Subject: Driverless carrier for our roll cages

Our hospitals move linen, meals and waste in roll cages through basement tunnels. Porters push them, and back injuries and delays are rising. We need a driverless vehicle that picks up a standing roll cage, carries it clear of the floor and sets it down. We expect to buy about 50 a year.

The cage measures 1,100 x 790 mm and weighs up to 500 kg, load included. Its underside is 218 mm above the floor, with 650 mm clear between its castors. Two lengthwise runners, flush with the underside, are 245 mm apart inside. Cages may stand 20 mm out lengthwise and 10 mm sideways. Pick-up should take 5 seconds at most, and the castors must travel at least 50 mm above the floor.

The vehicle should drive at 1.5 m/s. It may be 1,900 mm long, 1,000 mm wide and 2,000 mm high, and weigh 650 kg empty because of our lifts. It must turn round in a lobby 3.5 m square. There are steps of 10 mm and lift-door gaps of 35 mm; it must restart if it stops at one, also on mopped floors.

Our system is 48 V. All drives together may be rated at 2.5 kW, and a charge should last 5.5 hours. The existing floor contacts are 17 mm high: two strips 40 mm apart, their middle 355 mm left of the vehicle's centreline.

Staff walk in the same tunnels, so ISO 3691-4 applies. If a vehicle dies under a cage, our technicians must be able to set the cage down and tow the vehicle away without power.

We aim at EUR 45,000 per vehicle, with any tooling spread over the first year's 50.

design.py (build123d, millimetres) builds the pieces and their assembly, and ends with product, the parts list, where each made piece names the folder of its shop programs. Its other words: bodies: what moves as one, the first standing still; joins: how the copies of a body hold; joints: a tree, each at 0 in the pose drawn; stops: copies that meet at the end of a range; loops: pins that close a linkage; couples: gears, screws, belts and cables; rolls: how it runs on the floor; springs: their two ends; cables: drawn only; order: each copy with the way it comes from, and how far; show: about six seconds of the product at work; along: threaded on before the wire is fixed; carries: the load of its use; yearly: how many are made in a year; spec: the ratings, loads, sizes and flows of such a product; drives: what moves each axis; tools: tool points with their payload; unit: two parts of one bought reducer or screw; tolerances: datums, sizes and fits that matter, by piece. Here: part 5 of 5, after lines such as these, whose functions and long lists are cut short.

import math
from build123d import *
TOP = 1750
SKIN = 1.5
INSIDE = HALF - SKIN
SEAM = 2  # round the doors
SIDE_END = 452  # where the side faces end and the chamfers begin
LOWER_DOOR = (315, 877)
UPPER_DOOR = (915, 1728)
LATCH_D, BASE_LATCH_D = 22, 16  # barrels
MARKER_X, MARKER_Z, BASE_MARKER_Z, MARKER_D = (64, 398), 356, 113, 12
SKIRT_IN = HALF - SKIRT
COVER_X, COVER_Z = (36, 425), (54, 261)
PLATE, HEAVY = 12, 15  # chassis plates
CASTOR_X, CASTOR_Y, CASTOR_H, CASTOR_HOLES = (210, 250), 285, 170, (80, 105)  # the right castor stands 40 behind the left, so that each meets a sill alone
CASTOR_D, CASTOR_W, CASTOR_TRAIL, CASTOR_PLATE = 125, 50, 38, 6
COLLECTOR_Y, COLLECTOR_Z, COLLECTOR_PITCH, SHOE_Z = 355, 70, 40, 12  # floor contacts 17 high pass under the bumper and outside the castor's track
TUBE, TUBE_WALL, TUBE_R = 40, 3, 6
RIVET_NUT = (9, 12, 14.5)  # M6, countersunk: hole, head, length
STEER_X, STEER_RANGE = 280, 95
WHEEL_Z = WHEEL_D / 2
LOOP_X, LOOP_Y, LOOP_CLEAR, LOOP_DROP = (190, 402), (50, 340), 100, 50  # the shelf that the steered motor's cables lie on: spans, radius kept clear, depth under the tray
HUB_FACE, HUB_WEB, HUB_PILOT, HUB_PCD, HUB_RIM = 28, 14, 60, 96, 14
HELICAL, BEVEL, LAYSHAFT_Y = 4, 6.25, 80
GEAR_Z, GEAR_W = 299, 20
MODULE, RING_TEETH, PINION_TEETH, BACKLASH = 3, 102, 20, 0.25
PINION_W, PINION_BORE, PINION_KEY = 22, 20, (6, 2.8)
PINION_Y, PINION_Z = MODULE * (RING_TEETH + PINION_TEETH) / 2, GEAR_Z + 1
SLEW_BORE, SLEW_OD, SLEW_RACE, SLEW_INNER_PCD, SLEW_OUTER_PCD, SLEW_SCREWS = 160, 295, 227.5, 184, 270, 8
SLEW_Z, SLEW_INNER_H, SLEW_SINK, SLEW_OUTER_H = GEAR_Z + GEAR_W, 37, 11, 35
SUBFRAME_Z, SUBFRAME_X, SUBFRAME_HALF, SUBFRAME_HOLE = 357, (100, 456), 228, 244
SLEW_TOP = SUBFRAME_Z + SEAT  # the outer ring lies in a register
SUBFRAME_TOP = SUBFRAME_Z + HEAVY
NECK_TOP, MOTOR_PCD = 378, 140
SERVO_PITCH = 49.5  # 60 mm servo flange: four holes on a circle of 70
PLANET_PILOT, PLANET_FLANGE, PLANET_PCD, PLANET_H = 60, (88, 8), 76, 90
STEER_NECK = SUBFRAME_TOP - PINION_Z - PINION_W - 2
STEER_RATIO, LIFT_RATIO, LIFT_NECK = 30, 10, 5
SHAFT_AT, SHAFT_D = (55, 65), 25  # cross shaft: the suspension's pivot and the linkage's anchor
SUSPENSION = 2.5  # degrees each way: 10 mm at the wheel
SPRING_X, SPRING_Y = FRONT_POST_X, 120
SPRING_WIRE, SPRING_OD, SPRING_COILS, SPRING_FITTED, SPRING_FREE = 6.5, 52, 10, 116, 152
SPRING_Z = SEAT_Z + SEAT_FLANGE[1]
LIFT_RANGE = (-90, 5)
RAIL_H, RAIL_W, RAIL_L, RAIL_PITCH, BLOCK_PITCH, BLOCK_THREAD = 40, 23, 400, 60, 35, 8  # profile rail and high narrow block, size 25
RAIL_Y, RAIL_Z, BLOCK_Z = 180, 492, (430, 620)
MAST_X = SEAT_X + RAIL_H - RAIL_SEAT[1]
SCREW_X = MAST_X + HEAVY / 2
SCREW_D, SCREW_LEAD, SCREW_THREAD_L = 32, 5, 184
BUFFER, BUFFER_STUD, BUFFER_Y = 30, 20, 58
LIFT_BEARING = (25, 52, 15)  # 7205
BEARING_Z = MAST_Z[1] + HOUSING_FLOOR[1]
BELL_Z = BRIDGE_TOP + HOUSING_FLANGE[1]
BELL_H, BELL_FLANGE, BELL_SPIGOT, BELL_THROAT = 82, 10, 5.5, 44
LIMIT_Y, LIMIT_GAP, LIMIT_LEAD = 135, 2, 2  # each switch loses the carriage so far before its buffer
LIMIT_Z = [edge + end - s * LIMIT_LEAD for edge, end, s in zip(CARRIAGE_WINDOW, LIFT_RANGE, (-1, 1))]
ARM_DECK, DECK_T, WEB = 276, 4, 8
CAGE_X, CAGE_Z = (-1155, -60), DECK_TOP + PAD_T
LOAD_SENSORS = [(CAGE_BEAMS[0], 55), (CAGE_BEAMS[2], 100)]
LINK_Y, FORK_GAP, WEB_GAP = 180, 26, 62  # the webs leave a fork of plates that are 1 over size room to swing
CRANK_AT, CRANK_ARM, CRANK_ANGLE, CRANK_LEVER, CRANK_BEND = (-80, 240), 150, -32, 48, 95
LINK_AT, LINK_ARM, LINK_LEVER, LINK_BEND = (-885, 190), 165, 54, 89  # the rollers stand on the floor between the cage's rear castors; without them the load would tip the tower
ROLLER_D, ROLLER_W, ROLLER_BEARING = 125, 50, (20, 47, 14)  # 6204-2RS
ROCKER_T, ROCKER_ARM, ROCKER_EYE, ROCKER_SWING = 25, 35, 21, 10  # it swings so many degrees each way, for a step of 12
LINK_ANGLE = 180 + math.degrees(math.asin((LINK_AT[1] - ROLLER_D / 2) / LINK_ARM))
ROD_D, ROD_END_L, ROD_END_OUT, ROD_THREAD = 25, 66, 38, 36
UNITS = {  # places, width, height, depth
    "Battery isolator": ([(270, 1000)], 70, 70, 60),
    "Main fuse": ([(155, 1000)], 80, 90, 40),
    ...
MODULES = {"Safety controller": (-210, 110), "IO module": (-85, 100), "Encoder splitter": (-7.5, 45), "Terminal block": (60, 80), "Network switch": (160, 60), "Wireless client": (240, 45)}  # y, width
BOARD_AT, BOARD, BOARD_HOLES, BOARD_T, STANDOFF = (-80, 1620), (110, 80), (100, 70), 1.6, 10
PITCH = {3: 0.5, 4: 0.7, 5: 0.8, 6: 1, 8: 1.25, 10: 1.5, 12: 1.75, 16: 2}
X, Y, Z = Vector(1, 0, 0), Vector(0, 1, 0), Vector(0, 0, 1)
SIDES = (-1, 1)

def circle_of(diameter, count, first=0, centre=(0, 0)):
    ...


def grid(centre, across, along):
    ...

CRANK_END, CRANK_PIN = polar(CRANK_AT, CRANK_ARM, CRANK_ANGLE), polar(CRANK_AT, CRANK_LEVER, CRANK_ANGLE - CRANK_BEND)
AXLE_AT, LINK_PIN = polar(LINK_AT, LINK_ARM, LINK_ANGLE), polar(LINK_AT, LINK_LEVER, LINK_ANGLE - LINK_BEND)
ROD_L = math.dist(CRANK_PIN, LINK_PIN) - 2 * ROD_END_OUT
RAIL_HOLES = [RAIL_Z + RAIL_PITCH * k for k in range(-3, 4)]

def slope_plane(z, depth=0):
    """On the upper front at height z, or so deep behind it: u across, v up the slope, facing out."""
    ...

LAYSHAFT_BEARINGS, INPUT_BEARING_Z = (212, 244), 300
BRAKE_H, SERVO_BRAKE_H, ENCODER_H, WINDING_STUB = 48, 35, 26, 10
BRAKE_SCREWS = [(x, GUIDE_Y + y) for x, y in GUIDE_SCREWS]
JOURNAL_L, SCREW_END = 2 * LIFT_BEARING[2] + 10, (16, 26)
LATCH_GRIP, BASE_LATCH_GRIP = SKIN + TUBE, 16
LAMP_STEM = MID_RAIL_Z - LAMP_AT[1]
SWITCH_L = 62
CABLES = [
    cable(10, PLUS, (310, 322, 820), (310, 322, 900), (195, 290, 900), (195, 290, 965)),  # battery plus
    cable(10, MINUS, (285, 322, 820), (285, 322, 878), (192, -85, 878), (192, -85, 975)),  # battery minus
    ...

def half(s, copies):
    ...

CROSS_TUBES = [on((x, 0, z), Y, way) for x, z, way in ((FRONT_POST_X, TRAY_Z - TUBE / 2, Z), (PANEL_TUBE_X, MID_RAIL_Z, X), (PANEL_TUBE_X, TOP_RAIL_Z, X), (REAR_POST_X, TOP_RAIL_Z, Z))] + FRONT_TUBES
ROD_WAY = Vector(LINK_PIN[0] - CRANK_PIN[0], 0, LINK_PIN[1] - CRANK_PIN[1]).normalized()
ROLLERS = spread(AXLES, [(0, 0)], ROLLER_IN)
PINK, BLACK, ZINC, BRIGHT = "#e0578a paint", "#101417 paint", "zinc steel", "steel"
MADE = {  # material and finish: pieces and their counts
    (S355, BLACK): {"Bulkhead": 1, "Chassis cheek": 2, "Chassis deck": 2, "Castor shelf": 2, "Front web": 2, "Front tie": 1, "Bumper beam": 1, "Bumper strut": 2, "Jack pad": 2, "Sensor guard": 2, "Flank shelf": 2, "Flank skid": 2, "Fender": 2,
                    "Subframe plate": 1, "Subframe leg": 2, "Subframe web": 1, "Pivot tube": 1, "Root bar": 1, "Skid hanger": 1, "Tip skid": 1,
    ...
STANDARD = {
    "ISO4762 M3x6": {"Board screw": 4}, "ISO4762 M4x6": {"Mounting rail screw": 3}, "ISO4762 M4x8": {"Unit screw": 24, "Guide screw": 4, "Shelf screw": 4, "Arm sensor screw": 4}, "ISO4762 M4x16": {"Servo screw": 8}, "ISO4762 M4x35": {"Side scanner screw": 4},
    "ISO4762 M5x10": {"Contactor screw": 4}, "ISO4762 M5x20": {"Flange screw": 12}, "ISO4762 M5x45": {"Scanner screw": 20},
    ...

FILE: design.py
def thread(size, start, end, points=((0, 0),), male=False, pitch=None, **hand):
    """Along a piece's z."""
    return [{"male": male, "d": size, "pitch": pitch or PITCH[size], "from": [*p, start], "to": [*p, end], **hand} for p in points]


def planetary_threads():
    return thread(4, PLANET_H, PLANET_H - 12, circle_of(SERVO_PITCH * math.sqrt(2), 4))


STUB_END = 0.5 - STEER_NECK - 2 - PINION_W
STEEL, IRON, LIGHT, PLASTIC, BRASS = "steel", "cast iron", "aluminium", "PA6", "brass"
UNITS_BOUGHT = {  # what is ordered: its parts with count, material, finish, grams and threads
    "sprung swivel castor 125 x 50, polyurethane tread, 350 kg, plate holes 105 x 80": {"Castor plate": (2, STEEL, ZINC, 950), "Castor fork": (2, STEEL, ZINC, 1500), "Castor wheel": (2, "TPU", "dark grey plastic", 1100)},
    "compact safety laser scanner 80 x 80, 270 degrees, 24 V 4 W, two safe outputs, Ethernet": {"Safety scanner": (5, LIGHT, BLACK, 400), "Scanner window": (5, "PC", "black plastic", 140)},
    "solid-state safety multibeam scanner, 150 degrees, range 1.1 m, 24 V 3 W, two safe outputs": {"Side scanner": (2, LIGHT, BLACK, 120)},
    "eye bolt DIN 580 M10, 230 kg, zinc-plated": {"Tow eye": (2, STEEL, ZINC, 100, thread(10, 0, -17, male=True))},
    "amber side reflector 40 x 40, self-adhesive": {"Reflector": (2, "acrylic", "#d9822b plastic", 7)},
    "charging collector 60 V 60 A, two sprung shoes": {"Charging collector": (1, PLASTIC, "black plastic", 600, thread(8, 0, 20, [(s * COLLECTOR_PITCH / 2, 0) for s in SIDES])), "Collector shoe": (2, "copper", "copper", 300)},
    "two-pole charge contactor 48 V 80 A, coil 24 V 3 W": {"Charge contactor": (1, PLASTIC, "black plastic", 450)},

    "touch-proof two-pole charging socket 48 V 80 A, keyed": {"Service socket": (1, "PC", "light grey plastic", 110)},
    "blind rivet nut M6, countersunk head, sheet 1.5-4, steel": {"Rivet nut": (14, STEEL, ZINC, 3.5, thread(6, 7 - RIVET_NUT[2], -RIVET_NUT[2]))},
    "quarter-turn latch M16 x 1, grip 16, square key": {"Base latch": (4, "zinc", BLACK, 25, thread(BASE_LATCH_D, 0, 0.2 - BASE_LATCH_GRIP, male=True, pitch=1) + thread(5, -BASE_LATCH_GRIP - 3, 9 - BASE_LATCH_GRIP))},
    "thin panel nut M16x1, hexagon 19, 2.5 thick, brass": {"Base latch nut": (4, BRASS, BRASS, 3, thread(BASE_LATCH_D, 0, 2.5, pitch=1))},
    "cranked cam 45 for a quarter-turn latch": {"Base latch cam": (4, STEEL, ZINC, 22)},
    "quarter-turn latch M22 x 1.5, long housing, square key": {"Door latch": (8, "zinc", BLACK, 95, thread(LATCH_D, 0, 0.2 - LATCH_GRIP, male=True, pitch=1.5) + thread(5, -LATCH_GRIP - 3, 9 - LATCH_GRIP))},
    "thin panel nut M22x1.5, hexagon 27, 3 thick, brass": {name: (count, BRASS, BRASS, 6, thread(LATCH_D, 0, 3, pitch=1.5)) for name, count in (("Door latch nut", 8), ("Pendant nut", 1))},
    "flat cam 60 for a quarter-turn latch": {"Door latch cam": (8, STEEL, ZINC, 27)},
    "snap-in recessed grip 105 x 24": {"Base grip": (2, PLASTIC, "black plastic", 12)},
    "snap-in recessed grip 132 x 51": {"Door grip": (4, PLASTIC, "black plastic", 26)},
    "push-in cable tie mount for a 5 mm hole": {"Tie mount": (6, PLASTIC, "#d45a88 plastic", 0.3)},
    "emergency stop button 22 mm, 40 mm head, twist release, 2 NC, with yellow collar and M12 plug": {
        "Stop button": (2, PLASTIC, "#ecd27a plastic", 28, thread(22, 0, -13, male=True, pitch=1)), "Stop head": (2, PLASTIC, "#d0201c plastic", 22), "Stop contacts": (2, PLASTIC, "dark grey plastic", 30, thread(22, -SKIN, -14, pitch=1))},
    "key switch 22 mm, off, automatic and manual, 24 V, with M12 plug": {"Key switch": (1, "zinc", "chrome", 45, thread(22, 0, -13, male=True, pitch=1)), "Key contacts": (1, PLASTIC, "dark grey plastic", 30, thread(22, -SKIN, -14, pitch=1))},
    "panel socket M22 x 1.5, twelve poles, keyed, with cap and M12 plug": {"Pendant socket": (1, BRASS, "nickel", 60, thread(22, 0, -20, male=True, pitch=1.5))},
    "operator display with four keys, 24 V 3 W, CAN, M12 plug": {"Display": (1, "ABS", "black plastic", 330), "Display screen": (1, "glass", "#26323c plastic", 12)},
    "amber LED flasher 70 x 34, 24 V 3 W, hollow M10 stem": {"Amber lamp": (2, "PC", "#ffb347 plastic", 32, thread(10, -TUBE + 4, -TUBE - 8, [(0, LAMP_STEM)], True))},
    "white LED marker lamp M12, 24 V 0.5 W, M8 plug": {"Marker lamp": (8, "PC", "#ffe9d6 plastic", 5, thread(MARKER_D, 0, -18, male=True, pitch=1.5))},
    "thin panel nut M12x1.5, hexagon 15, 2.8 thick, brass": {"Marker nut": (8, BRASS, BRASS, 2, thread(MARKER_D, 0, 2.8, pitch=1.5))},
    "low-profile WLAN antenna, M12 stud": {"Antenna": (1, "ASA", "black plastic", 90, thread(12, 0, -14, male=True, pitch=1))},
    "thin panel nut M12x1, hexagon 17, 4 thick, brass": {name: (count, BRASS, BRASS, 5, thread(12, 0, 4, pitch=1)) for name, count in (("Antenna nut", 1), ("Switch nut", 4))},
    "inductive proximity switch M12 x 1, range 4, 24 V 10 mA": {"Inductive switch": (4, BRASS, "nickel", 28, thread(12, 0, SWITCH_L, male=True, pitch=1))},
    "RFID tag reader, 24 V 2 W, IO-Link, M12 plug": {"Tag reader": (1, PLASTIC, "black plastic", 240)},
    "field module with four M12 IO-Link ports, 24 V 1 W, CAN": {"Sensor box": (1, PLASTIC, "dark grey plastic", 190)},
    "axial fan 120 x 120 x 25, 24 V": {"Fan": (1, "PBT-GF30", "black plastic", 160)},
    "lithium iron phosphate battery 48 V 100 Ah 4800 Wh, with protection board (BMS), thermistors, handle and stop lug": {"Battery": (1, STEEL, "dark grey paint", 55000)},
    "battery isolator switch 48 V 200 A": {"Battery isolator": (1, PLASTIC, "#c0281e plastic", 350)},
    "fuse box 80 V with strip fuses of 125 A and 63 A, and a tap fused at 15 A": {"Main fuse": (1, PLASTIC, "black plastic", 260)},
    "safety contactor 48 V 150 A, coil 24 V 8 W, with precharge resistor": {"Main contactor": (1, PLASTIC, "black plastic", 550)},
    "two-pole bus bar block 48 V 150 A, with two 25 A branch fuses": {"Bus bar block": (1, PLASTIC, "black plastic", 400)},
    "DC converter 48 V to 24 V, 15 A, fused outputs, enable input": {"DC converter": (1, LIGHT, LIGHT, 850)},
    "AC traction controller 48 V, 120 A peak, safe torque off, brake output, CAN": {"Traction controller": (1, LIGHT, LIGHT, 2400)},
    "servo controller 48 V, 30 A peak, safe torque off, brake output, CAN": {"Servo controller": (2, LIGHT, LIGHT, 750)},
    "fanless navigation computer 24 V 30 W": {"Navigation computer": (1, LIGHT, "dark grey paint", 1700)},
    "warning sounder 24 V 2 W": {"Sounder": (1, "ABS", "black plastic", 110)},
    "mounting rail TS 35 x 7.5, 600 long": {"Mounting rail": (1, STEEL, ZINC, 210)},
    "safety controller 24 V 8 W, with speed monitor and CANopen Safety, rail mounted": {"Safety controller": (1, PLASTIC, "#e8b81c plastic", 560)},
    "encoder splitter for a safe speed monitor, 24 V 1 W, rail mounted": {"Encoder splitter": (1, PLASTIC, "light grey plastic", 160)},
    "input and output module 24 V 3 W, CAN, rail mounted": {"IO module": (1, PLASTIC, "light grey plastic", 380)},
    "fused terminal block 24 V, rail mounted": {"Terminal block": (1, PLASTIC, "light grey plastic", 420)},
    "Ethernet switch, eight ports, 24 V 4 W, rail mounted": {"Network switch": (1, PLASTIC, "dark grey plastic", 330)},
    "WLAN client 24 V 5 W, rail mounted": {"Wireless client": (1, PLASTIC, "dark grey plastic", 280)},
    "male-female hexagon standoff M3 x 10 + 6": {"Standoff": (4, BRASS, BRASS, 2, thread(3, 0, -6, male=True) + thread(3, STANDOFF, STANDOFF - 6))},
    "male-female hexagon standoff M4 x 50 + 6": {"Shelf post": (4, STEEL, ZINC, 16, thread(4, 0, -6, male=True) + thread(4, LOOP_DROP, LOOP_DROP - 8))},
    "snap-in hole plug 40, for 8 mm plate": {"Hole plug": (2, PLASTIC, "black plastic", 5)},
    "flanged composite bush 25 x 28 x 16.5, flange 35": {"Subframe bush": (2, STEEL, "bronze", 20)},
    "flanged composite bush 20 x 23 x 16.5, flange 30": {"Pivot bush": (8, STEEL, "bronze", 16)},
    "wrapped composite bush 25 x 28 x 25": {"Anchor bush": (2, STEEL, "bronze", 23)},
    "wrapped composite bush 16 x 18 x 25": {"Anchor end bush": (2, STEEL, "bronze", 10), "Rocker bush": (2, STEEL, "bronze", 10)},
    "large washer ISO 7093 M10, 30 x 2.5": {"Shaft washer": (2, STEEL, ZINC, 12)},
    "large washer ISO 7093 M8, 24 x 2": {"Pinion washer": (2, STEEL, ZINC, 6), "Axle washer": (4, STEEL, ZINC, 6)},
    "thick washer DIN 7349 M6, 17 x 3": {"Nose washer": (4, STEEL, ZINC, 5)},
    "shim ring 16 x 22 x 2": {"Rod end shim": (8, STEEL, BRIGHT, 3)},
    "bearing spacer tube 20.2 x 25 x 22": {"Roller spacer": (4, STEEL, BRIGHT, 29)},
    "shaft circlip DIN 471 20 x 1.2, groove 19 x 1.3": {"Circlip": (4, "spring steel", "blackened steel", 1.3)},
    "hardened dowel pin ISO 8734 16 x 55": {"Dowel pin": (8, STEEL, BRIGHT, 86)},
    "rod end M16, male, bore 16, 23.2 kN": {"Rod end": (2, STEEL, ZINC, 185, thread(16, ROD_END_L - 40, ROD_END_L, male=True))},
    "rod end M16 left-hand, male, bore 16, 23.2 kN, with nylon patch": {"Left rod end": (2, STEEL, ZINC, 185, thread(16, ROD_END_L - 40, ROD_END_L, male=True, left=True))},
    "deep groove ball bearing 6204-2RS, sealed, 20 x 47 x 14": {"Roller inner ring": (8, STEEL, BRIGHT, 36), "Roller outer ring": (8, STEEL, BRIGHT, 70)},
    "load roller 125 x 50, polyurethane on a steel core, seats for 6204, 500 kg": {"Load roller": (4, STEEL, "dark grey plastic", 1800)},
    "drive wheel 250 x 80, polyurethane cast on a steel hub, pilot 60, six holes on 96, 1100 kg": {"Wheel hub": (1, STEEL, BLACK, 6500), "Drive tyre": (1, "TPU", "dark grey plastic", 1700)},
    "cable gland M20 x 1.5, cable 7 to 13 mm, nylon": {"Cable gland": (4, PLASTIC, "light grey plastic", 13, thread(20, 0, -8, male=True, pitch=1.5))},
    "thin panel nut M20x1.5, hexagon 26, 6 thick, nylon": {"Gland nut": (4, PLASTIC, "light grey plastic", 2, thread(20, 0, 6, pitch=1.5))},
    "rubber edge protection strip for 4 mm sheet, 400 long": {"Edge guard": (9, "rubber EPDM", "black rubber", 7)},
    "cable clamp for three 6 mm cables, M6": {"Cable clip": (2, PLASTIC, "black plastic", 7)},
    "antistatic earthing strap 24 x 3, conductive rubber": {"Earthing strap": (1, "rubber CR", "black rubber", 15)},
    "sealed four-point slewing ring 160 x 295 x 35": {"Slewing outer ring": (1, STEEL, "blackened steel", 6500, thread(10, SLEW_TOP - SLEW_Z, SLEW_TOP - SLEW_Z - SLEW_OUTER_H, circle_of(SLEW_OUTER_PCD, SLEW_SCREWS, 180 / SLEW_SCREWS))), "Slewing inner ring": (1, STEEL, "blackened steel", 4900)},
    "helical-bevel wheel drive gearbox 25:1, 400 N m, upright input": {
        "Traction gearbox": (1, IRON, "dark grey paint", 17000, thread(10, GEAR_Z, GEAR_Z - 16, circle_of(SLEW_INNER_PCD, SLEW_SCREWS)) + thread(6, NECK_TOP, NECK_TOP - 16, circle_of(MOTOR_PCD, 4, 45))),
        "Wheel shaft": (1, STEEL, BRIGHT, 4100, [{"male": False, "d": 10, "pitch": PITCH[10], "from": [x, HUB_FACE, z], "to": [x, 42, z]} for x, z in circle_of(HUB_PCD, 6)]),
        "Layshaft": (1, STEEL, BRIGHT, 1800), "Input pinion": (1, STEEL, BRIGHT, 560), "Wheel bearing": (1, STEEL, BRIGHT, 270), "Wheel end bearing": (1, STEEL, BRIGHT, 150), "Wheel seal": (1, "rubber NBR", "black rubber", 20), "Gearbox bearing": (3, STEEL, BRIGHT, 105)},
    "AC traction motor 48 V 1500 W 3000 rpm, 9.5 N m peak, with 5 N m spring brake, hand release with two-channel switch, and two-channel safety encoder": {
        "Traction stator": (1, STEEL, "dark grey paint", 7400), "Traction rotor": (1, STEEL, BRIGHT, 3600), "Traction brake": (1, STEEL, ZINC, 2600, thread(4, BRAKE_H, BRAKE_H - 8, BRAKE_SCREWS)), "Brake lever": (1, STEEL, ZINC, 110), "Brake switch": (1, PLASTIC, "#e8b81c plastic", 15), "Traction encoder": (1, PLASTIC, "black plastic", 90)},
    "servo motor 48 V 400 W 3000 rpm, 60 mm flange, with encoder": {"Steering stator": (1, STEEL, BLACK, 950), "Steering rotor": (1, STEEL, BRIGHT, 420), "Steering encoder": (1, PLASTIC, "black plastic", 90)},
    "servo motor 48 V 400 W 3000 rpm, 60 mm flange, with 2 N m brake, hollow-shaft absolute encoder and second shaft end": {"Lift stator": (1, STEEL, BLACK, 950), "Lift rotor": (1, STEEL, BRIGHT, 500), "Lift brake": (1, STEEL, ZINC, 450), "Lift encoder": (1, PLASTIC, "black plastic", 90)},
    "planetary gearbox 30:1, size 60, long output neck": {"Steering gearbox": (1, LIGHT, LIGHT, 1100, planetary_threads()), "Steering carrier": (1, STEEL, BRIGHT, 750, thread(8, STUB_END, STUB_END + 19)), "Steering sun gear": (1, STEEL, BRIGHT, 110)},
    "planetary gearbox 10:1, size 60": {"Lift gearbox": (1, LIGHT, LIGHT, 750, planetary_threads()), "Lift carrier": (1, STEEL, BRIGHT, 550), "Lift sun gear": (1, STEEL, BRIGHT, 110)},
    "absolute multi-turn safety angle encoder with bearing neck and through shaft, 24 V 1 W, CANopen Safety": {"Angle encoder": (1, LIGHT, LIGHT, 600), "Angle encoder shaft": (1, STEEL, BRIGHT, 520, thread(8, STUB_END, STUB_END + 19))},
    "profile rail and carriage 25, rail 400 long, tapped from below": {"Guide rail": (2, STEEL, BRIGHT, 1280, thread(6, 0, 12, [(z - RAIL_Z, 0) for z in RAIL_HOLES])), "Guide block": (4, STEEL, BRIGHT, 510, thread(6, RAIL_H, RAIL_H - BLOCK_THREAD, grid((0, 0), BLOCK_PITCH, BLOCK_PITCH)))},
    "ball screw and nut 32 x 5, 18.8 kN, end machined": {"Ball screw": (1, STEEL, BRIGHT, 1250, thread(LIFT_BEARING[0], 2 * LIFT_BEARING[2] - 1, JOURNAL_L, male=True, pitch=1.5)), "Ball nut": (1, STEEL, BRIGHT, 640)},
    "angular contact ball bearing 7205, sealed, 25 x 52 x 15": {"Screw bearing outer ring": (2, STEEL, BRIGHT, 75), "Screw bearing inner ring": (2, STEEL, BRIGHT, 55)},
    "slotted lock nut KM5, M25 x 1.5, with thread lock": {"Slotted nut": (1, STEEL, "blackened steel", 28, thread(LIFT_BEARING[0], 0, 7, pitch=1.5))},
    "jaw coupling 40 x 60 with clamp hubs, bores 16 and 14, 17 N m": {"Coupling": (1, LIGHT, LIGHT, 160)},
    "rubber buffer 30 x 30, M8 stud": {"Buffer": (6, "rubber NR", "black rubber", 42, thread(8, 0, -BUFFER_STUD, male=True))},
}
CAGE = {"Cage base": (1, STEEL, "stainless steel", 22000), "Cage hoop": (2, STEEL, "stainless steel", 4000), "Cage side": (2, STEEL, "stainless steel", 4000), "Cage end": (2, STEEL, "stainless steel", 2800), "Cage wheel": (4, PLASTIC, "#7d8288 plastic", 1000)}

PIECES, COUNT = {}, {}
for (material, finish), group in MADE.items():
    for name, COUNT[name] in group.items():
        PIECES[name] = {"folder": name.lower().replace(" ", "_"), "material": material, "finish": finish}
for ordered, group in STANDARD.items():
    for name, COUNT[name] in group.items():
        lock = " with nylon patch" if name in ("Display screw", "Unit screw", "Contactor screw", "Tow point screw") else " with thread lock"  # liquid lock cracks ABS and polycarbonate cases, and the tow points open by hand
        PIECES[name] = {"bought": ordered + lock * (name.endswith("screw") and name not in ("Fan screw", "Cage stop screw"))}
for ordered, group in (*UNITS_BOUGHT.items(), ("hospital roll cage 1100 x 790", CAGE)):
    for name, (COUNT[name], material, finish, grams, *threads) in group.items():
        PIECES[name] = {"bought": ordered, "material": material, "finish": finish, "grams": grams} | {"threads": t for t in threads} | ({"prop": True} if group is CAGE else {})
for name in ("Circlip", "Base grip", "Door grip", "Hole plug"):
    PIECES[name]["flexible"] = True
for name in ("Skirt screw", "Front skirt screw", "Tow point screw", "Wall screw", "Hood washer", "Hood screw", "Stay screw", "Display screw", "Fan screw", "Fender screw"):
    PIECES[name]["finish"] = "stainless steel"
PIECES["Push rod"]["threads"] = [t for s in SIDES for t in thread(16, s * ROD_L / 2, s * (ROD_L / 2 - ROD_THREAD), left=s > 0)]
PIECES["Arm deck"]["threads"] = thread(12, 0, DECK_T, LOAD_SENSORS, pitch=1)
PIECES["Mast plate"]["threads"] = [{"male": False, "d": 12, "pitch": 1, "from": [0, LIMIT_Y, z], "to": [HEAVY, LIMIT_Y, z]} for z in LIMIT_Z]


def every(*names):
    return [f"{name}-{k + 1}" for name in names for k in range(COUNT[name])]


def some(name, *numbers):
    return [f"{name}-{k}" for k in numbers]


def share(index, parts, *names):
    """One of so many equal runs of each piece's copies."""
    return [copy for name in names for copy in every(name)[index * COUNT[name] // parts : (index + 1) * COUNT[name] // parts]]


def side(s, *names):
    return share(s > 0, 2, *names)


def join(kind, firsts, seconds):
    """Pairs two lists in turn; the shorter one is stretched."""
    count = max(len(firsts), len(seconds))
    return [[firsts[k * len(firsts) // count], seconds[k * len(seconds) // count], kind] for k in range(count)]


def joins(kind, *pairs):
    return [j for a, b in pairs for j in join(kind, *(every(n) if isinstance(n, str) else n for n in (a, b)))]


SIDE_NAMES = {-1: "near", 1: "far"}
DOORS = ["Display door-1", "Lower door-1", "Upper door-1", "Lower door-2"]
LOWER_SEATS, UPPER_SEATS = every("Spring seat"), every("Upper spring seat")
CRANK_SPACERS, LINK_SPACERS = some("Cheek spacer", 1, 2), some("Cheek spacer", 3, 4)
CRANK_BUSHES, LINK_BUSHES = some("Pivot bush", 1, 2, 5, 6), some("Pivot bush", 3, 4, 7, 8)
BASE_SCANNERS, TIP_SCANNER, FLANK_SCANNERS = ([copy for k in numbers for copy in some("Safety scanner", k) + some("Scanner window", k)] for numbers in ((1, 2), (3,), (4, 5)))
ARM_WELDMENT = every("Arm deck", "Arm side", "Inner web", "Outer web", "Arm rib", "Tip plate", "Side stay", "Scanner post", "Root bar", "Skid hanger", "Tip skid")
TRACTION_CASE = every("Traction gearbox", "Wheel bearing", "Wheel end bearing", "Wheel seal", "Gearbox bearing")


BODIES = {
    "chassis": ["Bulkhead-1"],  # doors and base covers lift off when their latches turn, stop heads push in, the key and the brake's lever turn and the fan spins; all are drawn at rest, the lever on the drive unit and the others on this body
    "subframe": every("Subframe plate", "Subframe leg", "Subframe web", "Pivot tube", "Leg screw", "Spring screw", "Subframe bush", "Slewing outer ring", "Outer ring screw", "Angle encoder", "Steering gearbox", "Steering stator", "Steering encoder") + LOWER_SEATS + some("Flange screw", *range(1, 9)) + share(0, 2, "Servo screw"),
    "drive unit": TRACTION_CASE + every("Slewing inner ring", "Inner ring screw", "Steering stop post", "Stop post screw", "Ring gear", "Traction stator", "Traction brake", "Brake lever", "Brake switch", "Traction encoder", "Motor screw") + share(0, 2, "Cable guide", "Cable gland", "Gland nut", "Guide screw"),
    "drive wheel": every("Wheel shaft", "Wheel hub", "Drive tyre", "Wheel screw"),
    "layshaft": every("Layshaft"),
    "traction rotor": every("Traction rotor", "Input pinion"),
    "encoder pinion": every("Angle encoder shaft") + side(-1, "Steering pinion", "Pinion washer", "Pinion screw"),
    "steering pinion": every("Steering carrier") + side(1, "Steering pinion", "Pinion washer", "Pinion screw"),
    "steering rotor": every("Steering rotor", "Steering sun gear"),
    "arm": ARM_WELDMENT + TIP_SCANNER + some("Inductive switch", 3, 4) + some("Switch nut", 3, 4) + ["Cable clip-1", "Clip screw-2"] + share(2, 5, "Scanner screw")
    + every("Carriage plate", "Carriage shim", "Carriage washer", "Carriage screw", "Carriage dowel", "Nut bracket", "Bracket screw", "Hole plug", "Stay washer", "Stay screw", "Deck pad", "Cage stop", "Cage stop screw", "Cage stop nut", "Tag reader", "Sensor box", "Arm sensor screw", "Pivot pin", "Circlip", "Guide block", "Block screw", "Ball nut", "Ball nut screw"),
    "ball screw": every("Ball screw", "Screw bearing inner ring", "Slotted nut", "Coupling", "Lift carrier"),
    "lift rotor": every("Lift rotor", "Lift sun gear"),
    "cage": every(*CAGE),
}
JOINTS, LOOPS = [], []


def joint(name, parent, body, place, axis, kind="hinge", **more):
    JOINTS.append({"name": name, "type": kind, "on": parent, "moves": body, "at": list(place), "axis": list(axis), **more})


def rocker_level(lift):
    """The degrees that a rocker turns in its link, on a flat floor, as the arm moves so far."""
    return round(LINK_ANGLE - 180 - math.degrees(math.asin((LINK_AT[1] + lift - ROLLER_D / 2) / LINK_ARM)), 1)


def lift_to(height):
    return {"lift": height} | {f"{word} rocker": rocker_level(height) for word in SIDE_NAMES.values()}


joint("suspension", "chassis", "subframe", (SHAFT_AT[0], 0, SHAFT_AT[1]), -Y, range=[-SUSPENSION, SUSPENSION])  # the wheel drops only into a dip of the floor
joint("steering", "subframe", "drive unit", (STEER_X, 0, SLEW_Z), Z, range=[-STEER_RANGE, STEER_RANGE])
joint("traction", "drive unit", "drive wheel", (STEER_X, 0, WHEEL_Z), Y)
joint("lift", "chassis", "arm", (MAST_X, RAIL_Y, RAIL_Z), Z, "slide", range=list(LIFT_RANGE))
joint("cage", "arm", "cage", (sum(CAGE_X) / 2, 0, CAGE_Z), Z, "slide", range=[0, 30], loose=True)  # the load only lies on the pads
joint("layshaft", "drive unit", "layshaft", (STEER_X, LAYSHAFT_Y, LAYSHAFT_BEARINGS[1]), Z)
joint("traction rotor", "drive unit", "traction rotor", (STEER_X, 0, NECK_TOP), Z)
joint("encoder pinion", "subframe", "encoder pinion", (STEER_X, -PINION_Y, SUBFRAME_Z), Z)
joint("steering pinion", "subframe", "steering pinion", (STEER_X, PINION_Y, SUBFRAME_Z), Z)
joint("steering rotor", "subframe", "steering rotor", (STEER_X, PINION_Y, SUBFRAME_TOP + PLANET_H), Z)
joint("ball screw", "chassis", "ball screw", (SCREW_X, 0, BEARING_Z), Z)
joint("lift rotor", "chassis", "lift rotor", (SCREW_X, 0, BELL_Z + BELL_H + PLANET_H), Z)
for s, word in SIDE_NAMES.items():
    crank, anchor, rod, link, rocker, castor, wheel = (f"{word} {n}" for n in ("crank", "anchor link", "push rod", "roller link", "rocker", "castor", "castor wheel"))
    dowels, y = side(s, "Dowel pin"), s * LINK_Y
    BODIES[crank] = side(s, "Crank cheek") + half(s, CRANK_SPACERS) + half(s, CRANK_BUSHES) + dowels[:2] + side(s, "Rod end shim")[:2]
    BODIES[link] = side(s, "Link cheek") + half(s, LINK_SPACERS) + half(s, LINK_BUSHES) + dowels[2:] + side(s, "Rod end shim")[2:]
    BODIES[rocker] = side(s, "Roller rocker", "Rocker bush", "Roller axle", "Roller inner ring", "Roller spacer", "Axle washer", "Axle screw")
    BODIES[anchor], BODIES[rod] = side(s, "Anchor link", "Anchor bush", "Anchor end bush"), side(s, "Push rod", "Rod end", "Jam nut", "Left rod end")
    BODIES[castor], BODIES[wheel] = side(s, "Castor fork"), side(s, "Castor wheel")
    joint(crank, "arm", crank, (CRANK_AT[0], y, CRANK_AT[1]), -Y, range=[-3, 36.5])
    joint(anchor, "chassis", anchor, (SHAFT_AT[0], y, SHAFT_AT[1]), -Y, range=[-15, 4])
    joint(rod, crank, rod, (CRANK_PIN[0], y, CRANK_PIN[1]), -Y, range=[-41, 4])
    joint(link, "arm", link, (LINK_AT[0], y, LINK_AT[1]), -Y, range=[-38.5, 4])
    joint(rocker, link, rocker, (AXLE_AT[0], y, AXLE_AT[1]), -Y, range=[-ROCKER_SWING, rocker_level(LIFT_RANGE[0]) + ROCKER_SWING], holds_by="load")  # the floor keeps it level
    joint(castor, "chassis", castor, (CASTOR_X[s > 0], s * CASTOR_Y, CASTOR_H - 20), Z)
    joint(wheel, castor, wheel, (CASTOR_X[s > 0] - CASTOR_TRAIL, s * CASTOR_Y, CASTOR_D / 2), Y)
    LOOPS += [{"between": bodies, "at": [x, y, z], "axis": list(Y)} for bodies, (x, z) in (([anchor, crank], CRANK_END), ([rod, link], LINK_PIN))]
for k, place in enumerate(ROLLERS):
    roller = f"roller {k + 1}"
    BODIES[roller] = share(k, 4, "Load roller", "Roller outer ring")
    joint(roller, f"{'near' if k < 2 else 'far'} rocker", roller, place.position, Y)

JOINS = (
    # MAG welds; TIG on the skin
    joins("weld", ("Bulkhead", "Chassis cheek"), ("Chassis cheek", "Chassis deck"), ("Chassis cheek", "Castor shelf"), ("Bulkhead", "Chassis deck"), ("Bulkhead", "Castor shelf"), ("Front web", "Castor shelf"), ("Front web", "Chassis deck"),
          ("Front tie", "Chassis cheek"), ("Front tie", "Castor shelf"), ("Front tie", "Bumper beam"), ("Bumper beam", "Bumper strut"), ("Castor shelf", "Bumper strut"), ("Bumper beam", "Jack pad"),
          ("Bulkhead", "Sensor guard"), ("Sensor guard", "Flank shelf"), ("Sensor guard", "Flank skid"), ("Chassis cheek", "Shaft sleeve"), ("Base cover", "Cover tongue"),
          ("Frame foot", "Rear post"), ("Frame foot", "Front post"), ("Mid rail", "Rear post"), ("Mid rail", "Front post"), ("Mid rail", "Sloping post"), ("Top rail", "Rear post"), ("Top rail", "Sloping post"), ("Spring tube", "Front post"),
          *((some("Cross tube", k + 1), name) for k, name in enumerate(("Front post", "Mid rail", "Top rail", "Top rail", "Sloping post", "Sloping post"))), ("Spring tube", UPPER_SEATS), ("Spring tube", "Buffer post"),
          ("Upper trim", "Rear post"), ("Lower trim", "Rear post"), ("Band", "Mid rail"), ("Sill", "Frame foot"), ("Nose", "Nose cap"), ("Nose", "Near nose bracket"), ("Nose", "Far nose bracket"), (DOORS, "Door stiffener"),
          ("Subframe web", "Subframe leg"), ("Pivot tube", "Subframe leg"),
          *(("Arm deck", name) for name in ("Arm side", "Inner web", "Outer web", "Arm rib", "Tip plate", "Scanner post", "Root bar", "Skid hanger")), ("Outer web", "Side stay"), ("Outer web", "Root bar"), ("Inner web", "Root bar"),
          ("Tip plate", "Arm side"), ("Skid hanger", "Inner web"), ("Skid hanger", "Tip skid"), ("Crank cheek", CRANK_SPACERS), ("Link cheek", LINK_SPACERS))
    # clinch nuts and bushes are sold oversize for their holes, and drawn at the holes' size
    + joins("press", (some("Wall nut", 1, 2, 3, 6, 7, 8), "Upper trim"), (some("Wall nut", 4, 5, 9, 10), "Lower trim"), (some("Wall nut", 11, 12), "Roof"), ("Nose nut", every("Near nose bracket", "Far nose bracket")), ("Battery nut", "Battery tray"), ("Guide nut", "Battery tray"),
            ("Display nut", "Display door"), ("Subframe bush", "Pivot tube"), (CRANK_BUSHES, "Crank cheek"), (LINK_BUSHES, "Link cheek"), ("Anchor bush", "Anchor link"), ("Anchor end bush", "Anchor link"),
            (some("Dowel pin", 1, 5), "Crank cheek"), (some("Dowel pin", 2, 6), "Crank cheek"), (some("Dowel pin", 3, 7), "Link cheek"), (some("Dowel pin", 4, 8), "Link cheek"),
            ("Rocker bush", "Roller rocker"), ("Roller axle", "Roller rocker"), ("Roller outer ring", "Load roller"), ("Rail pin", "Mast plate"), ("Carriage dowel", "Outer web"), ("Carriage dowel", "Carriage plate"))
    + joins("snap", ("Base grip", "Base cover"), ("Door grip", DOORS), ("Tie mount", DOORS[::2]), ("Hole plug", "Arm side"), ("Edge guard", "Electronics plate"), *((name, "Mounting rail") for name in MODULES))  # edge guards hold by the grip of their lips
    + joins("glue", ("Side bumper", every("Near skirt", "Far skirt")), ("Corner bumper", "Front skirt"), ("Front bumper", "Front skirt"), ("Deck pad", "Arm deck"), ("Reflector", "Fender"))
    + joins("crimp", (every("Rivet nut")[:-2], "Cross tube"), (every("Rivet nut")[-2:], "Top rail"))
    + joins("clamp", ("Coupling", "Ball screw"), ("Coupling", "Lift carrier"))
)


# ================================================================ order of assembly
def put(copies, way=None, travel=60, **more):
    return [{"put": every(copies) if isinstance(copies, str) else copies} | ({"from": list(way), "travel": travel} if way else {}) | more]


def put_by(copies, *path, **more):
    return put(copies, path=[list(move) for move in path], **more)


def put_sides(name, travel=60, way=1):
    return [step for s in SIDES for step in put(side(s, name) if isinstance(name, str) else half(s, name), way * s * Y, travel)]


def put_each(way, travel, *names):
    return [step for name in names for step in put(name, way, travel)]


def group(name, *steps):
    return [{"group": name, "steps": [step for run in steps for step in run]}]


def lever_steps(s, cheek, spacers, bushes):
    (first, second), (inner, outer) = side(s, cheek), half(s, bushes)
    return put([first]) + put(half(s, spacers), Y) + put([second], Y) + put([inner], -Y, 30) + put([outer], Y, 30)


def linkage(s):
    word, dowels, shims = SIDE_NAMES[s], side(s, "Dowel pin"), side(s, "Rod end shim")
    axles, rollers = [], []
    for k, e in zip((0, 1) if s < 0 else (2, 3), SIDES):
        inner, outer = (some("Roller inner ring", n) + some("Roller outer ring", n) for n in (2 * k + 1, 2 * k + 2))
        rollers += group(f"roller {k + 1}", put(share(k, 4, "Load roller")), put(inner, -e * Y, 30), put(share(k, 4, "Roller spacer"), e * Y), put(outer, e * Y, 30))
        axles += put(share(k, 4, "Roller axle"), e * Y, 40)
        rollers += put_each(e * Y, 110, [f"@roller {k + 1}"], share(k, 4, "Axle washer"), share(k, 4, "Axle screw"))
    return group(
        f"{word} linkage",
        put(side(s, "Push rod")),
        group(f"{word} rod end", put(side(s, "Rod end")), put(side(s, "Jam nut"), ROD_WAY, 50)), put([f"@{word} rod end"], -ROD_WAY), put(side(s, "Left rod end"), ROD_WAY),
        group(f"{word} crank", lever_steps(s, "Crank cheek", CRANK_SPACERS, CRANK_BUSHES)), put([f"@{word} crank"], X, 100), put(shims[:2], -Z), put(dowels[1:2], Y, 70),
        group(f"{word} anchor link", put(side(s, "Anchor link")), put(side(s, "Anchor bush", "Anchor end bush"), Y, 40)), put([f"@{word} anchor link"], -Z), put(dowels[:1], Y, 70),
        group(f"{word} roller link", lever_steps(s, "Link cheek", LINK_SPACERS, LINK_BUSHES)), put([f"@{word} roller link"], -X - Z, 150), put(shims[2:], Z), put(dowels[2:3], Y, 70),
        group(f"{word} rocker", put(side(s, "Roller rocker")), put(side(s, "Rocker bush"), Y, 40), axles), put([f"@{word} rocker"], -Z), put(dowels[3:], Y, 70), rollers,
    )


def door(k):
    s, upper, name = SIDES[k // 2], k % 2 == 0, f"door {k + 1}"
    sill = UPPER_DOOR[0] - SEAM if upper else LOWER_DOOR[0] - SEAM
    steps = put(DOORS[k : k + 1]) + put(share(k, 4, "Door stiffener"), -s * Y) + put(share(k, 4, "Door latch", "Door grip"), s * Y) + put(share(k, 4, "Door latch nut"), -s * Y)
    if upper:
        steps += put(side(s, "Stop button", "Stop head", "Tie mount"), s * Y) + put(side(s, "Stop contacts"), -s * Y)
    else:
        steps += put(share(k // 2, 4, "Marker lamp"), s * Y) + put(share(k // 2, 4, "Marker nut"), -s * Y)
    if k == 0:
        steps += put("Display nut", Y) + put(every("Display", "Display screen"), -Y) + put("Display screw", -Y)
    if k == 2:
        steps += put(every("Key switch", "Pendant socket"), Y) + put(every("Key contacts", "Pendant nut"), -Y)
    swing = {"at": [0, s * INSIDE, sill], "axis": list(-s * X), "angle": 12}
    return group(name, steps) + put_by([f"@{name}"], (0, s * 2, 9), s * 100 * Y, turn=swing) + put_each(-s * Y, 15, share(k, 4, "Door latch cam"), share(k, 6, "Cam screw"))


def skirt(s):
    k, name = int(s > 0), f"{SIDE_NAMES[s]} skirt"
    cover = group(f"{SIDE_NAMES[s]} base cover", put(side(s, "Base cover")), put(side(s, "Cover tongue"), -s * Y), put(side(s, "Base latch", "Base grip") + share(2 + k, 4, "Marker lamp"), s * Y), put(side(s, "Base latch nut") + share(2 + k, 4, "Marker nut"), -s * Y))
    swing = {"at": [0, s * SKIRT_IN, COVER_Z[0] - SEAM], "axis": list(-s * X), "angle": 15}
    return group(
        name, put(every(f"{SIDE_NAMES[s].title()} skirt")), put(side(s, "Side bumper"), s * Y), cover, put_by([f"@{SIDE_NAMES[s]} base cover"], (0, s * 4, 14), s * 100 * Y, turn=swing), put_each(-s * Y, 40, side(s, "Base latch cam"), share(4 + k, 6, "Cam screw"))
    ) + put([f"@{name}"], s * Y, 100) + put(side(s, "Skirt screw"), s * Y)


def glands(k, way):
    return put(share(k, 2, "Cable gland"), way, 30) + put(share(k, 2, "Gland nut"), -way, 20)


def cross_tube(k):
    out = Plane(CROSS_TUBES[k]).x_dir
    return group(f"cross tube {k + 1}", put(some("Cross tube", k + 1)), put(some("Rivet nut", 2 * k + 1, 2 * k + 2), out, 30)) + put([f"@cross tube {k + 1}"], Y)


CHASSIS = (
    put("Bulkhead") + put("Chassis cheek", X) + put("Castor shelf", -Z, 200) + put("Front web", Z) + put("Chassis deck", Z) + put("Front tie", X) + put_each(-Z, 60, "Bumper strut", "Bumper beam", "Jack pad") + put("Sensor guard", -X)
    + put_sides("Flank shelf") + put_sides("Flank skid") + put_sides("Shaft sleeve", 30, -1)
    + put(every("Castor plate", "Castor fork", "Castor wheel"), -Z, 200) + put("Castor screw", -Z, 200) + put_sides(BASE_SCANNERS, 150) + put_sides(FLANK_SCANNERS, 120) + put(every("Scanner screw")[:8] + every("Scanner screw")[12:], -Z, 200)
    + put_sides("Tow eye", 30) + put_sides("Fender") + put_sides("Fender screw") + put_sides("Reflector") + put_each(-X, 60, "Earthing strap", ["Clip screw-1"])
)
DRIVE_UNIT = group(
    "drive unit",
    put("Subframe plate"), group("yoke", put("Pivot tube"), put_sides("Subframe leg", 100), put("Subframe web", Z, 100), put_sides("Subframe bush", 30)), put(["@yoke"], -Z), put("Leg screw", Z),
    group(
        "wheel drive",
        put(TRACTION_CASE + every("Wheel shaft", "Layshaft", "Input pinion")), put_each(-Y, 150, every("Wheel hub", "Drive tyre"), "Wheel screw"),
        put_each(Z, 120, "Ring gear", every("Slewing inner ring", "Slewing outer ring"), "Inner ring screw", "Steering stop post", "Stop post screw"),
    ),
    put_each(Z, 250, every("Angle encoder", "Angle encoder shaft"), every("Steering gearbox", "Steering carrier", "Steering sun gear"), some("Flange screw", *range(1, 9))),
    put_each(-Z, 40, "Steering pinion", "Pinion washer", "Pinion screw"), put(["@wheel drive"], -Z, 400),
    put_each(Z, 250, "Outer ring screw", every("Traction stator", "Traction rotor", "Traction brake", "Brake lever", "Brake switch", "Traction encoder"), "Motor screw", every("Steering stator", "Steering rotor", "Steering encoder"), share(0, 2, "Servo screw")),
    put_each(Z, 60, ["Cable guide-1"], share(0, 2, "Guide screw")), glands(0, Y),
) + put(["@drive unit"], Z, 700)
ARM = group(
    "arm",
    put("Arm deck"), put("Root bar", X), put("Inner web", -Z), put("Outer web", X), put(every("Arm rib", "Skid hanger"), -Z), put_sides("Side stay"), put("Arm side", -Z), put("Tip plate", -X), put_each(-Z, 60, "Scanner post", "Tip skid"),
    group("carriage", put("Carriage plate"), put("Nut bracket", X), put("Bracket screw", -X)), put(["@carriage"], Z, 290),
    put("Carriage shim", X), put_sides("Carriage washer"), put_sides("Carriage screw"), put_sides("Carriage dowel"),
    put_each(X, 60, ["Cable clip-1"], ["Clip screw-2"]), put_sides("Stay washer"), put_sides("Stay screw"), put_each(Z, 60, "Deck pad", "Cage stop", "Cage stop screw", some("Inductive switch", 3, 4)),
    put(TIP_SCANNER, -X, 150), put_each(-Z, 100, "Cage stop nut", some("Switch nut", 3, 4), share(2, 5, "Scanner screw"), every("Tag reader", "Sensor box"), "Arm sensor screw"),
    linkage(-1), linkage(1), put(["@near linkage", "@far linkage"], -Z, 200), put_sides("Pivot pin", 100, -1), put_sides("Circlip", 15), put_sides("Hole plug", 20),
)
MAST = group(
    "mast", put("Mast plate"), put("Rail pin", -X, 30), put(every("Guide rail", "Guide block"), -X), put_each(X, 80, "Rail screw", some("Inductive switch", 1, 2), some("Switch nut", 1, 2)), put(some("Buffer", 1, 2), Z),
    put_each(-X, 60, ["Cable clip-2"], ["Clip screw-3"]),
) + put(["@mast"], Z, 450) + put_sides("Mast shim", 30) + put("Mast screw", -X)
LIFT_DRIVE = (
    put_each(Z, 260, every("Ball screw", "Ball nut"), "Ball nut screw") + group("bridge", put("Mast bridge"), put(some("Buffer", 3, 4), -Z))
    + put_each(Z, 160, ["@bridge"], "Bridge screw", "Bearing housing", *(share(k, 2, "Screw bearing outer ring", "Screw bearing inner ring") for k in range(2)), "Slotted nut", "Motor bell", "Bell screw", "Coupling", every("Lift gearbox", "Lift carrier", "Lift sun gear"),
               share(2, 3, "Flange screw"), every("Lift stator", "Lift rotor", "Lift brake", "Lift encoder"), share(1, 2, "Servo screw"))
)
FRAME = group(
    "tower frame",
    put(side(-1, "Frame foot")), put(side(-1, "Rear post", "Front post"), Z), put_each(Z, 60, side(-1, "Mid rail"), side(-1, "Sloping post"), side(-1, "Top rail")), put("Spring tube", Y), *map(cross_tube, range(len(CROSS_TUBES))),
    group("far side frame", put(side(1, "Frame foot")), put(side(1, "Rear post", "Front post"), Z), put_each(Z, 60, side(1, "Mid rail"), side(1, "Sloping post"), side(1, "Top rail"))), put(["@far side frame"], Y), put(UPPER_SEATS + every("Buffer post"), -Z), put(every("Rivet nut")[-2:], Z, 30),
    *(group(f"{SIDE_NAMES[s]} {name.lower()}", put(side(s, name)), put(some("Wall nut", *(n + 5 * (s > 0) for n in nuts)), X)) + put([f"@{SIDE_NAMES[s]} {name.lower()}"], s * Y - X) for s in SIDES for name, nuts in (("Upper trim", (1, 2, 3)), ("Lower trim", (4, 5)))),
    put_sides(sorted(every("Band", "Sill"), key=lambda copy: copy[-1])),
    put_sides("Amber lamp"), put_sides("Amber lamp nut", 30, -1), put(some("Buffer", 5, 6), -Z, 30), put_each(-Z, 300, "Drop rod", "Drop sleeve"), put_by(["Drop nut-2"], 18 * Z, 100 * X),
) + put(["@tower frame"], Z, 900) + put("Frame screw", Z, 40)
ELECTRICS = (
    group("tray", put("Battery tray"), put("Battery nut", -Z), put("Guide nut", Z), put_each(Z, 30, "Battery runner", "Runner screw")) + put_by(["@tray"], 8 * Z, 400 * X)
    + group("cable guide", put(["Cable guide-2"]), glands(1, X)) + put_by(["@cable guide"], -9 * Z, 50 * X, 300 * Y) + put_by(share(1, 2, "Guide screw"), -80 * Z, 70 * X, 300 * Y)
    + put_by("Shelf post", -10 * Z, 250 * Y) + put("Loop shelf", Y, 400) + put("Shelf screw", -Z, 12)
    + put_each(Z, 30, share(0, 2, "Plate washer"), share(0, 2, "Plate screw")) + put("Battery", -Y, 800)
    + [step for k, s in enumerate(SIDES * 2) for step in put_by(some("Battery screw", k + 1), 30 * Z, s * 150 * Y)] + put_by("Battery stop screw", 30 * Z, -480 * Y)
    + group("electronics", put("Electronics plate"), put("Edge guard", X, 15), put_each(X, 100, every(*UNITS, "Mounting rail", "Standoff"), every("Unit screw", "Mounting rail screw"), every(*MODULES, "Lamp board"), "Board screw"))
    + put_by(["@electronics"], 15 * X, 950 * Z) + put_each(X, 30, share(1, 2, "Plate washer"), share(1, 2, "Plate screw"))
)

COVERS = (
    group("nose", put("Nose"), put("Nose cap", Z), *(group(f"nose bracket {k + 1}", put([copy]), put(some("Nose nut", k + 1), X)) + put([f"@nose bracket {k + 1}"], -X, 100) for k, copy in enumerate(every("Near nose bracket", "Far nose bracket"))))
    + group("roof", put("Roof"), put(some("Wall nut", 11, 12), X), put("Antenna", Z), put("Antenna nut", -Z))
    + put(["@roof"], Z, 100) + put_each(Z, 60, share(1, 2, "Hood washer"), share(1, 2, "Hood screw")) + put(["@nose"], X, 150) + [step for s in SIDES for name in ("Nose washer", "Nose screw") for step in put_by(side(s, name), -60 * X, s * 100 * Y)]
    + put_by("Front cover", (-2.2, 0, 32), 100 * X, turn={"at": [SIDE_END, 0, UPPER_DOOR[0]], "axis": list(Y), "angle": 2.5}) + put_each(slope_plane(TOP).z_dir, 60, share(0, 2, "Hood washer"), share(0, 2, "Hood screw"))
    + group("front skirt", put("Front skirt"), put(every("Corner bumper", "Front bumper"), X)) + put(["@front skirt"], X, 100) + put(every("Front skirt screw", "Tow point screw"), X) + skirt(-1) + skirt(1)
    + [step for k in range(4) for step in door(k)]
    + group("rear wall", put("Rear wall"), put("Fan", X), put("Fan screw", -X), put("Fan nut", X)) + put(["@rear wall"], -X, 100) + put("Wall screw", -X)
)
ORDER = (
    CHASSIS + DRIVE_UNIT + MAST + ARM + put_by(["@arm"], 60 * Z, -300 * X) + put("Block screw", -X)
    + put("Cross shaft", -Y, 700) + put_sides("Shaft washer", 140) + put_sides("Shaft screw", 140)
    + put(every("Charging collector", "Collector shoe"), -Z, 100) + put("Collector screw", -X) + put_each(-Z, 50, "Side scanner", "Side scanner screw") + LIFT_DRIVE
    + put_each(Z, 150, LOWER_SEATS, "Suspension spring") + FRAME  # the seats lie on the subframe and the springs are slack until the frame is bolted down
    + put_each(-Z, 30, "Drop washer", ["Drop nut-1"]) + put("Spring screw", -Z, 80) + put_each(Y, 200, every("Charge contactor", "Service socket"), "Contactor screw") + ELECTRICS + COVERS + put(every(*CAGE), Z, 100)
)

product = {
    "name": "Hospital roll-cage carrier (automated guided vehicle)",
    "yearly": 50,
    "pieces": PIECES,
    "bodies": BODIES,
    "joins": JOINS,
    "joints": JOINTS,
    "loops": LOOPS,
    "stops": [
        {"joint": "lift", "at": LIFT_RANGE[0], "between": ["Nut bracket-1", "Buffer-1"]},
        {"joint": "lift", "at": LIFT_RANGE[1], "between": ["Nut bracket-1", "Buffer-3"]},
        {"joint": "suspension", "at": SUSPENSION, "between": ["Subframe plate-1", "Buffer-5"]},
        {"joint": "suspension", "at": -SUSPENSION, "between": ["Subframe plate-1", "Drop washer-1"]},
    ],
    "couples": [
        {"follows": "layshaft", "drive": "traction", "ratio": BEVEL, "between": ["Layshaft-1", "Wheel shaft-1"], "unit": True},
        {"follows": "traction rotor", "drive": "layshaft", "ratio": -HELICAL, "between": ["Input pinion-1", "Layshaft-1"], "unit": True},
        {"follows": "encoder pinion", "drive": "steering", "ratio": -RING_TEETH / PINION_TEETH, "between": ["Steering pinion-1", "Ring gear-1"]},
        {"follows": "steering pinion", "drive": "steering", "ratio": -RING_TEETH / PINION_TEETH, "between": ["Steering pinion-2", "Ring gear-1"]},
        {"follows": "steering rotor", "drive": "steering pinion", "ratio": STEER_RATIO, "between": ["Steering sun gear-1", "Steering carrier-1"], "unit": True},
        {"follows": "ball screw", "drive": "lift", "ratio": -360 / SCREW_LEAD, "between": ["Ball screw-1", "Ball nut-1"], "unit": True},
        {"follows": "lift rotor", "drive": "ball screw", "ratio": LIFT_RATIO, "between": ["Lift sun gear-1", "Lift carrier-1"], "unit": True},
    ],
    "drives": [
        {"joint": "traction", "by": ["Traction stator-1", "Traction rotor-1"], "rated": 105, "peak": 200, "speed": 690, "brake": True},  # the brake gives 1 kN at the tyre: all wheels stay down in a stop, and the tyre doesn't skid
        {"joint": "steering", "by": ["Steering stator-1", "Steering rotor-1"], "rated": 100, "peak": 150, "speed": 60},
        {"joint": "lift", "by": ["Lift stator-1", "Lift rotor-1"], "rated": 10000, "peak": 15000, "speed": 25, "brake": True},  # without power, 135 turns of the motor's hexagon against its brake set the cage down
    ],
    "rolls": {
        "along": list(X),
        "wheels": [["traction", "Drive tyre-1"], ["near castor wheel", "Castor wheel-1"], ["far castor wheel", "Castor wheel-2"], *([f"roller {k}", f"Load roller-{k}"] for k in range(1, 5))],
        "driven_by": "traction",
    },
    "springs": [{"copy": copy, "from": ["subframe", [SPRING_X, s * SPRING_Y, SPRING_Z]], "to": ["chassis", [SPRING_X, s * SPRING_Y, SPRING_Z + SPRING_FITTED]]} for s, copy in zip(SIDES, every("Suspension spring"))],
    "cables": CABLES,
    "order": ORDER,
    "show": [
        {"move": lift_to(-65), "seconds": 1.5},
        {"move": lift_to(0), "seconds": 1.5},
        {"light": True, "move": {"traction": 540}, "seconds": 2},
        {"move": {"steering": 60}, "seconds": 1},
        {"move": {"steering": -45}, "seconds": 1.5},
        {"move": {"steering": 0}, "seconds": 0.8},
    ],
    "tools": [{"on": "Arm deck-1", "at": [sum(CAGE_X) / 2, 0, CAGE_Z], "payload_kg": 500}],
    "tolerances": {"together": [["Outer web", "Carriage plate"]]},
    "carries": [{"on": every("Deck pad"), "newtons": 4900}],
    "spec": {"grams": 500000, "volts": 48, "watts": 2500, "run_hours": 5.5},
}
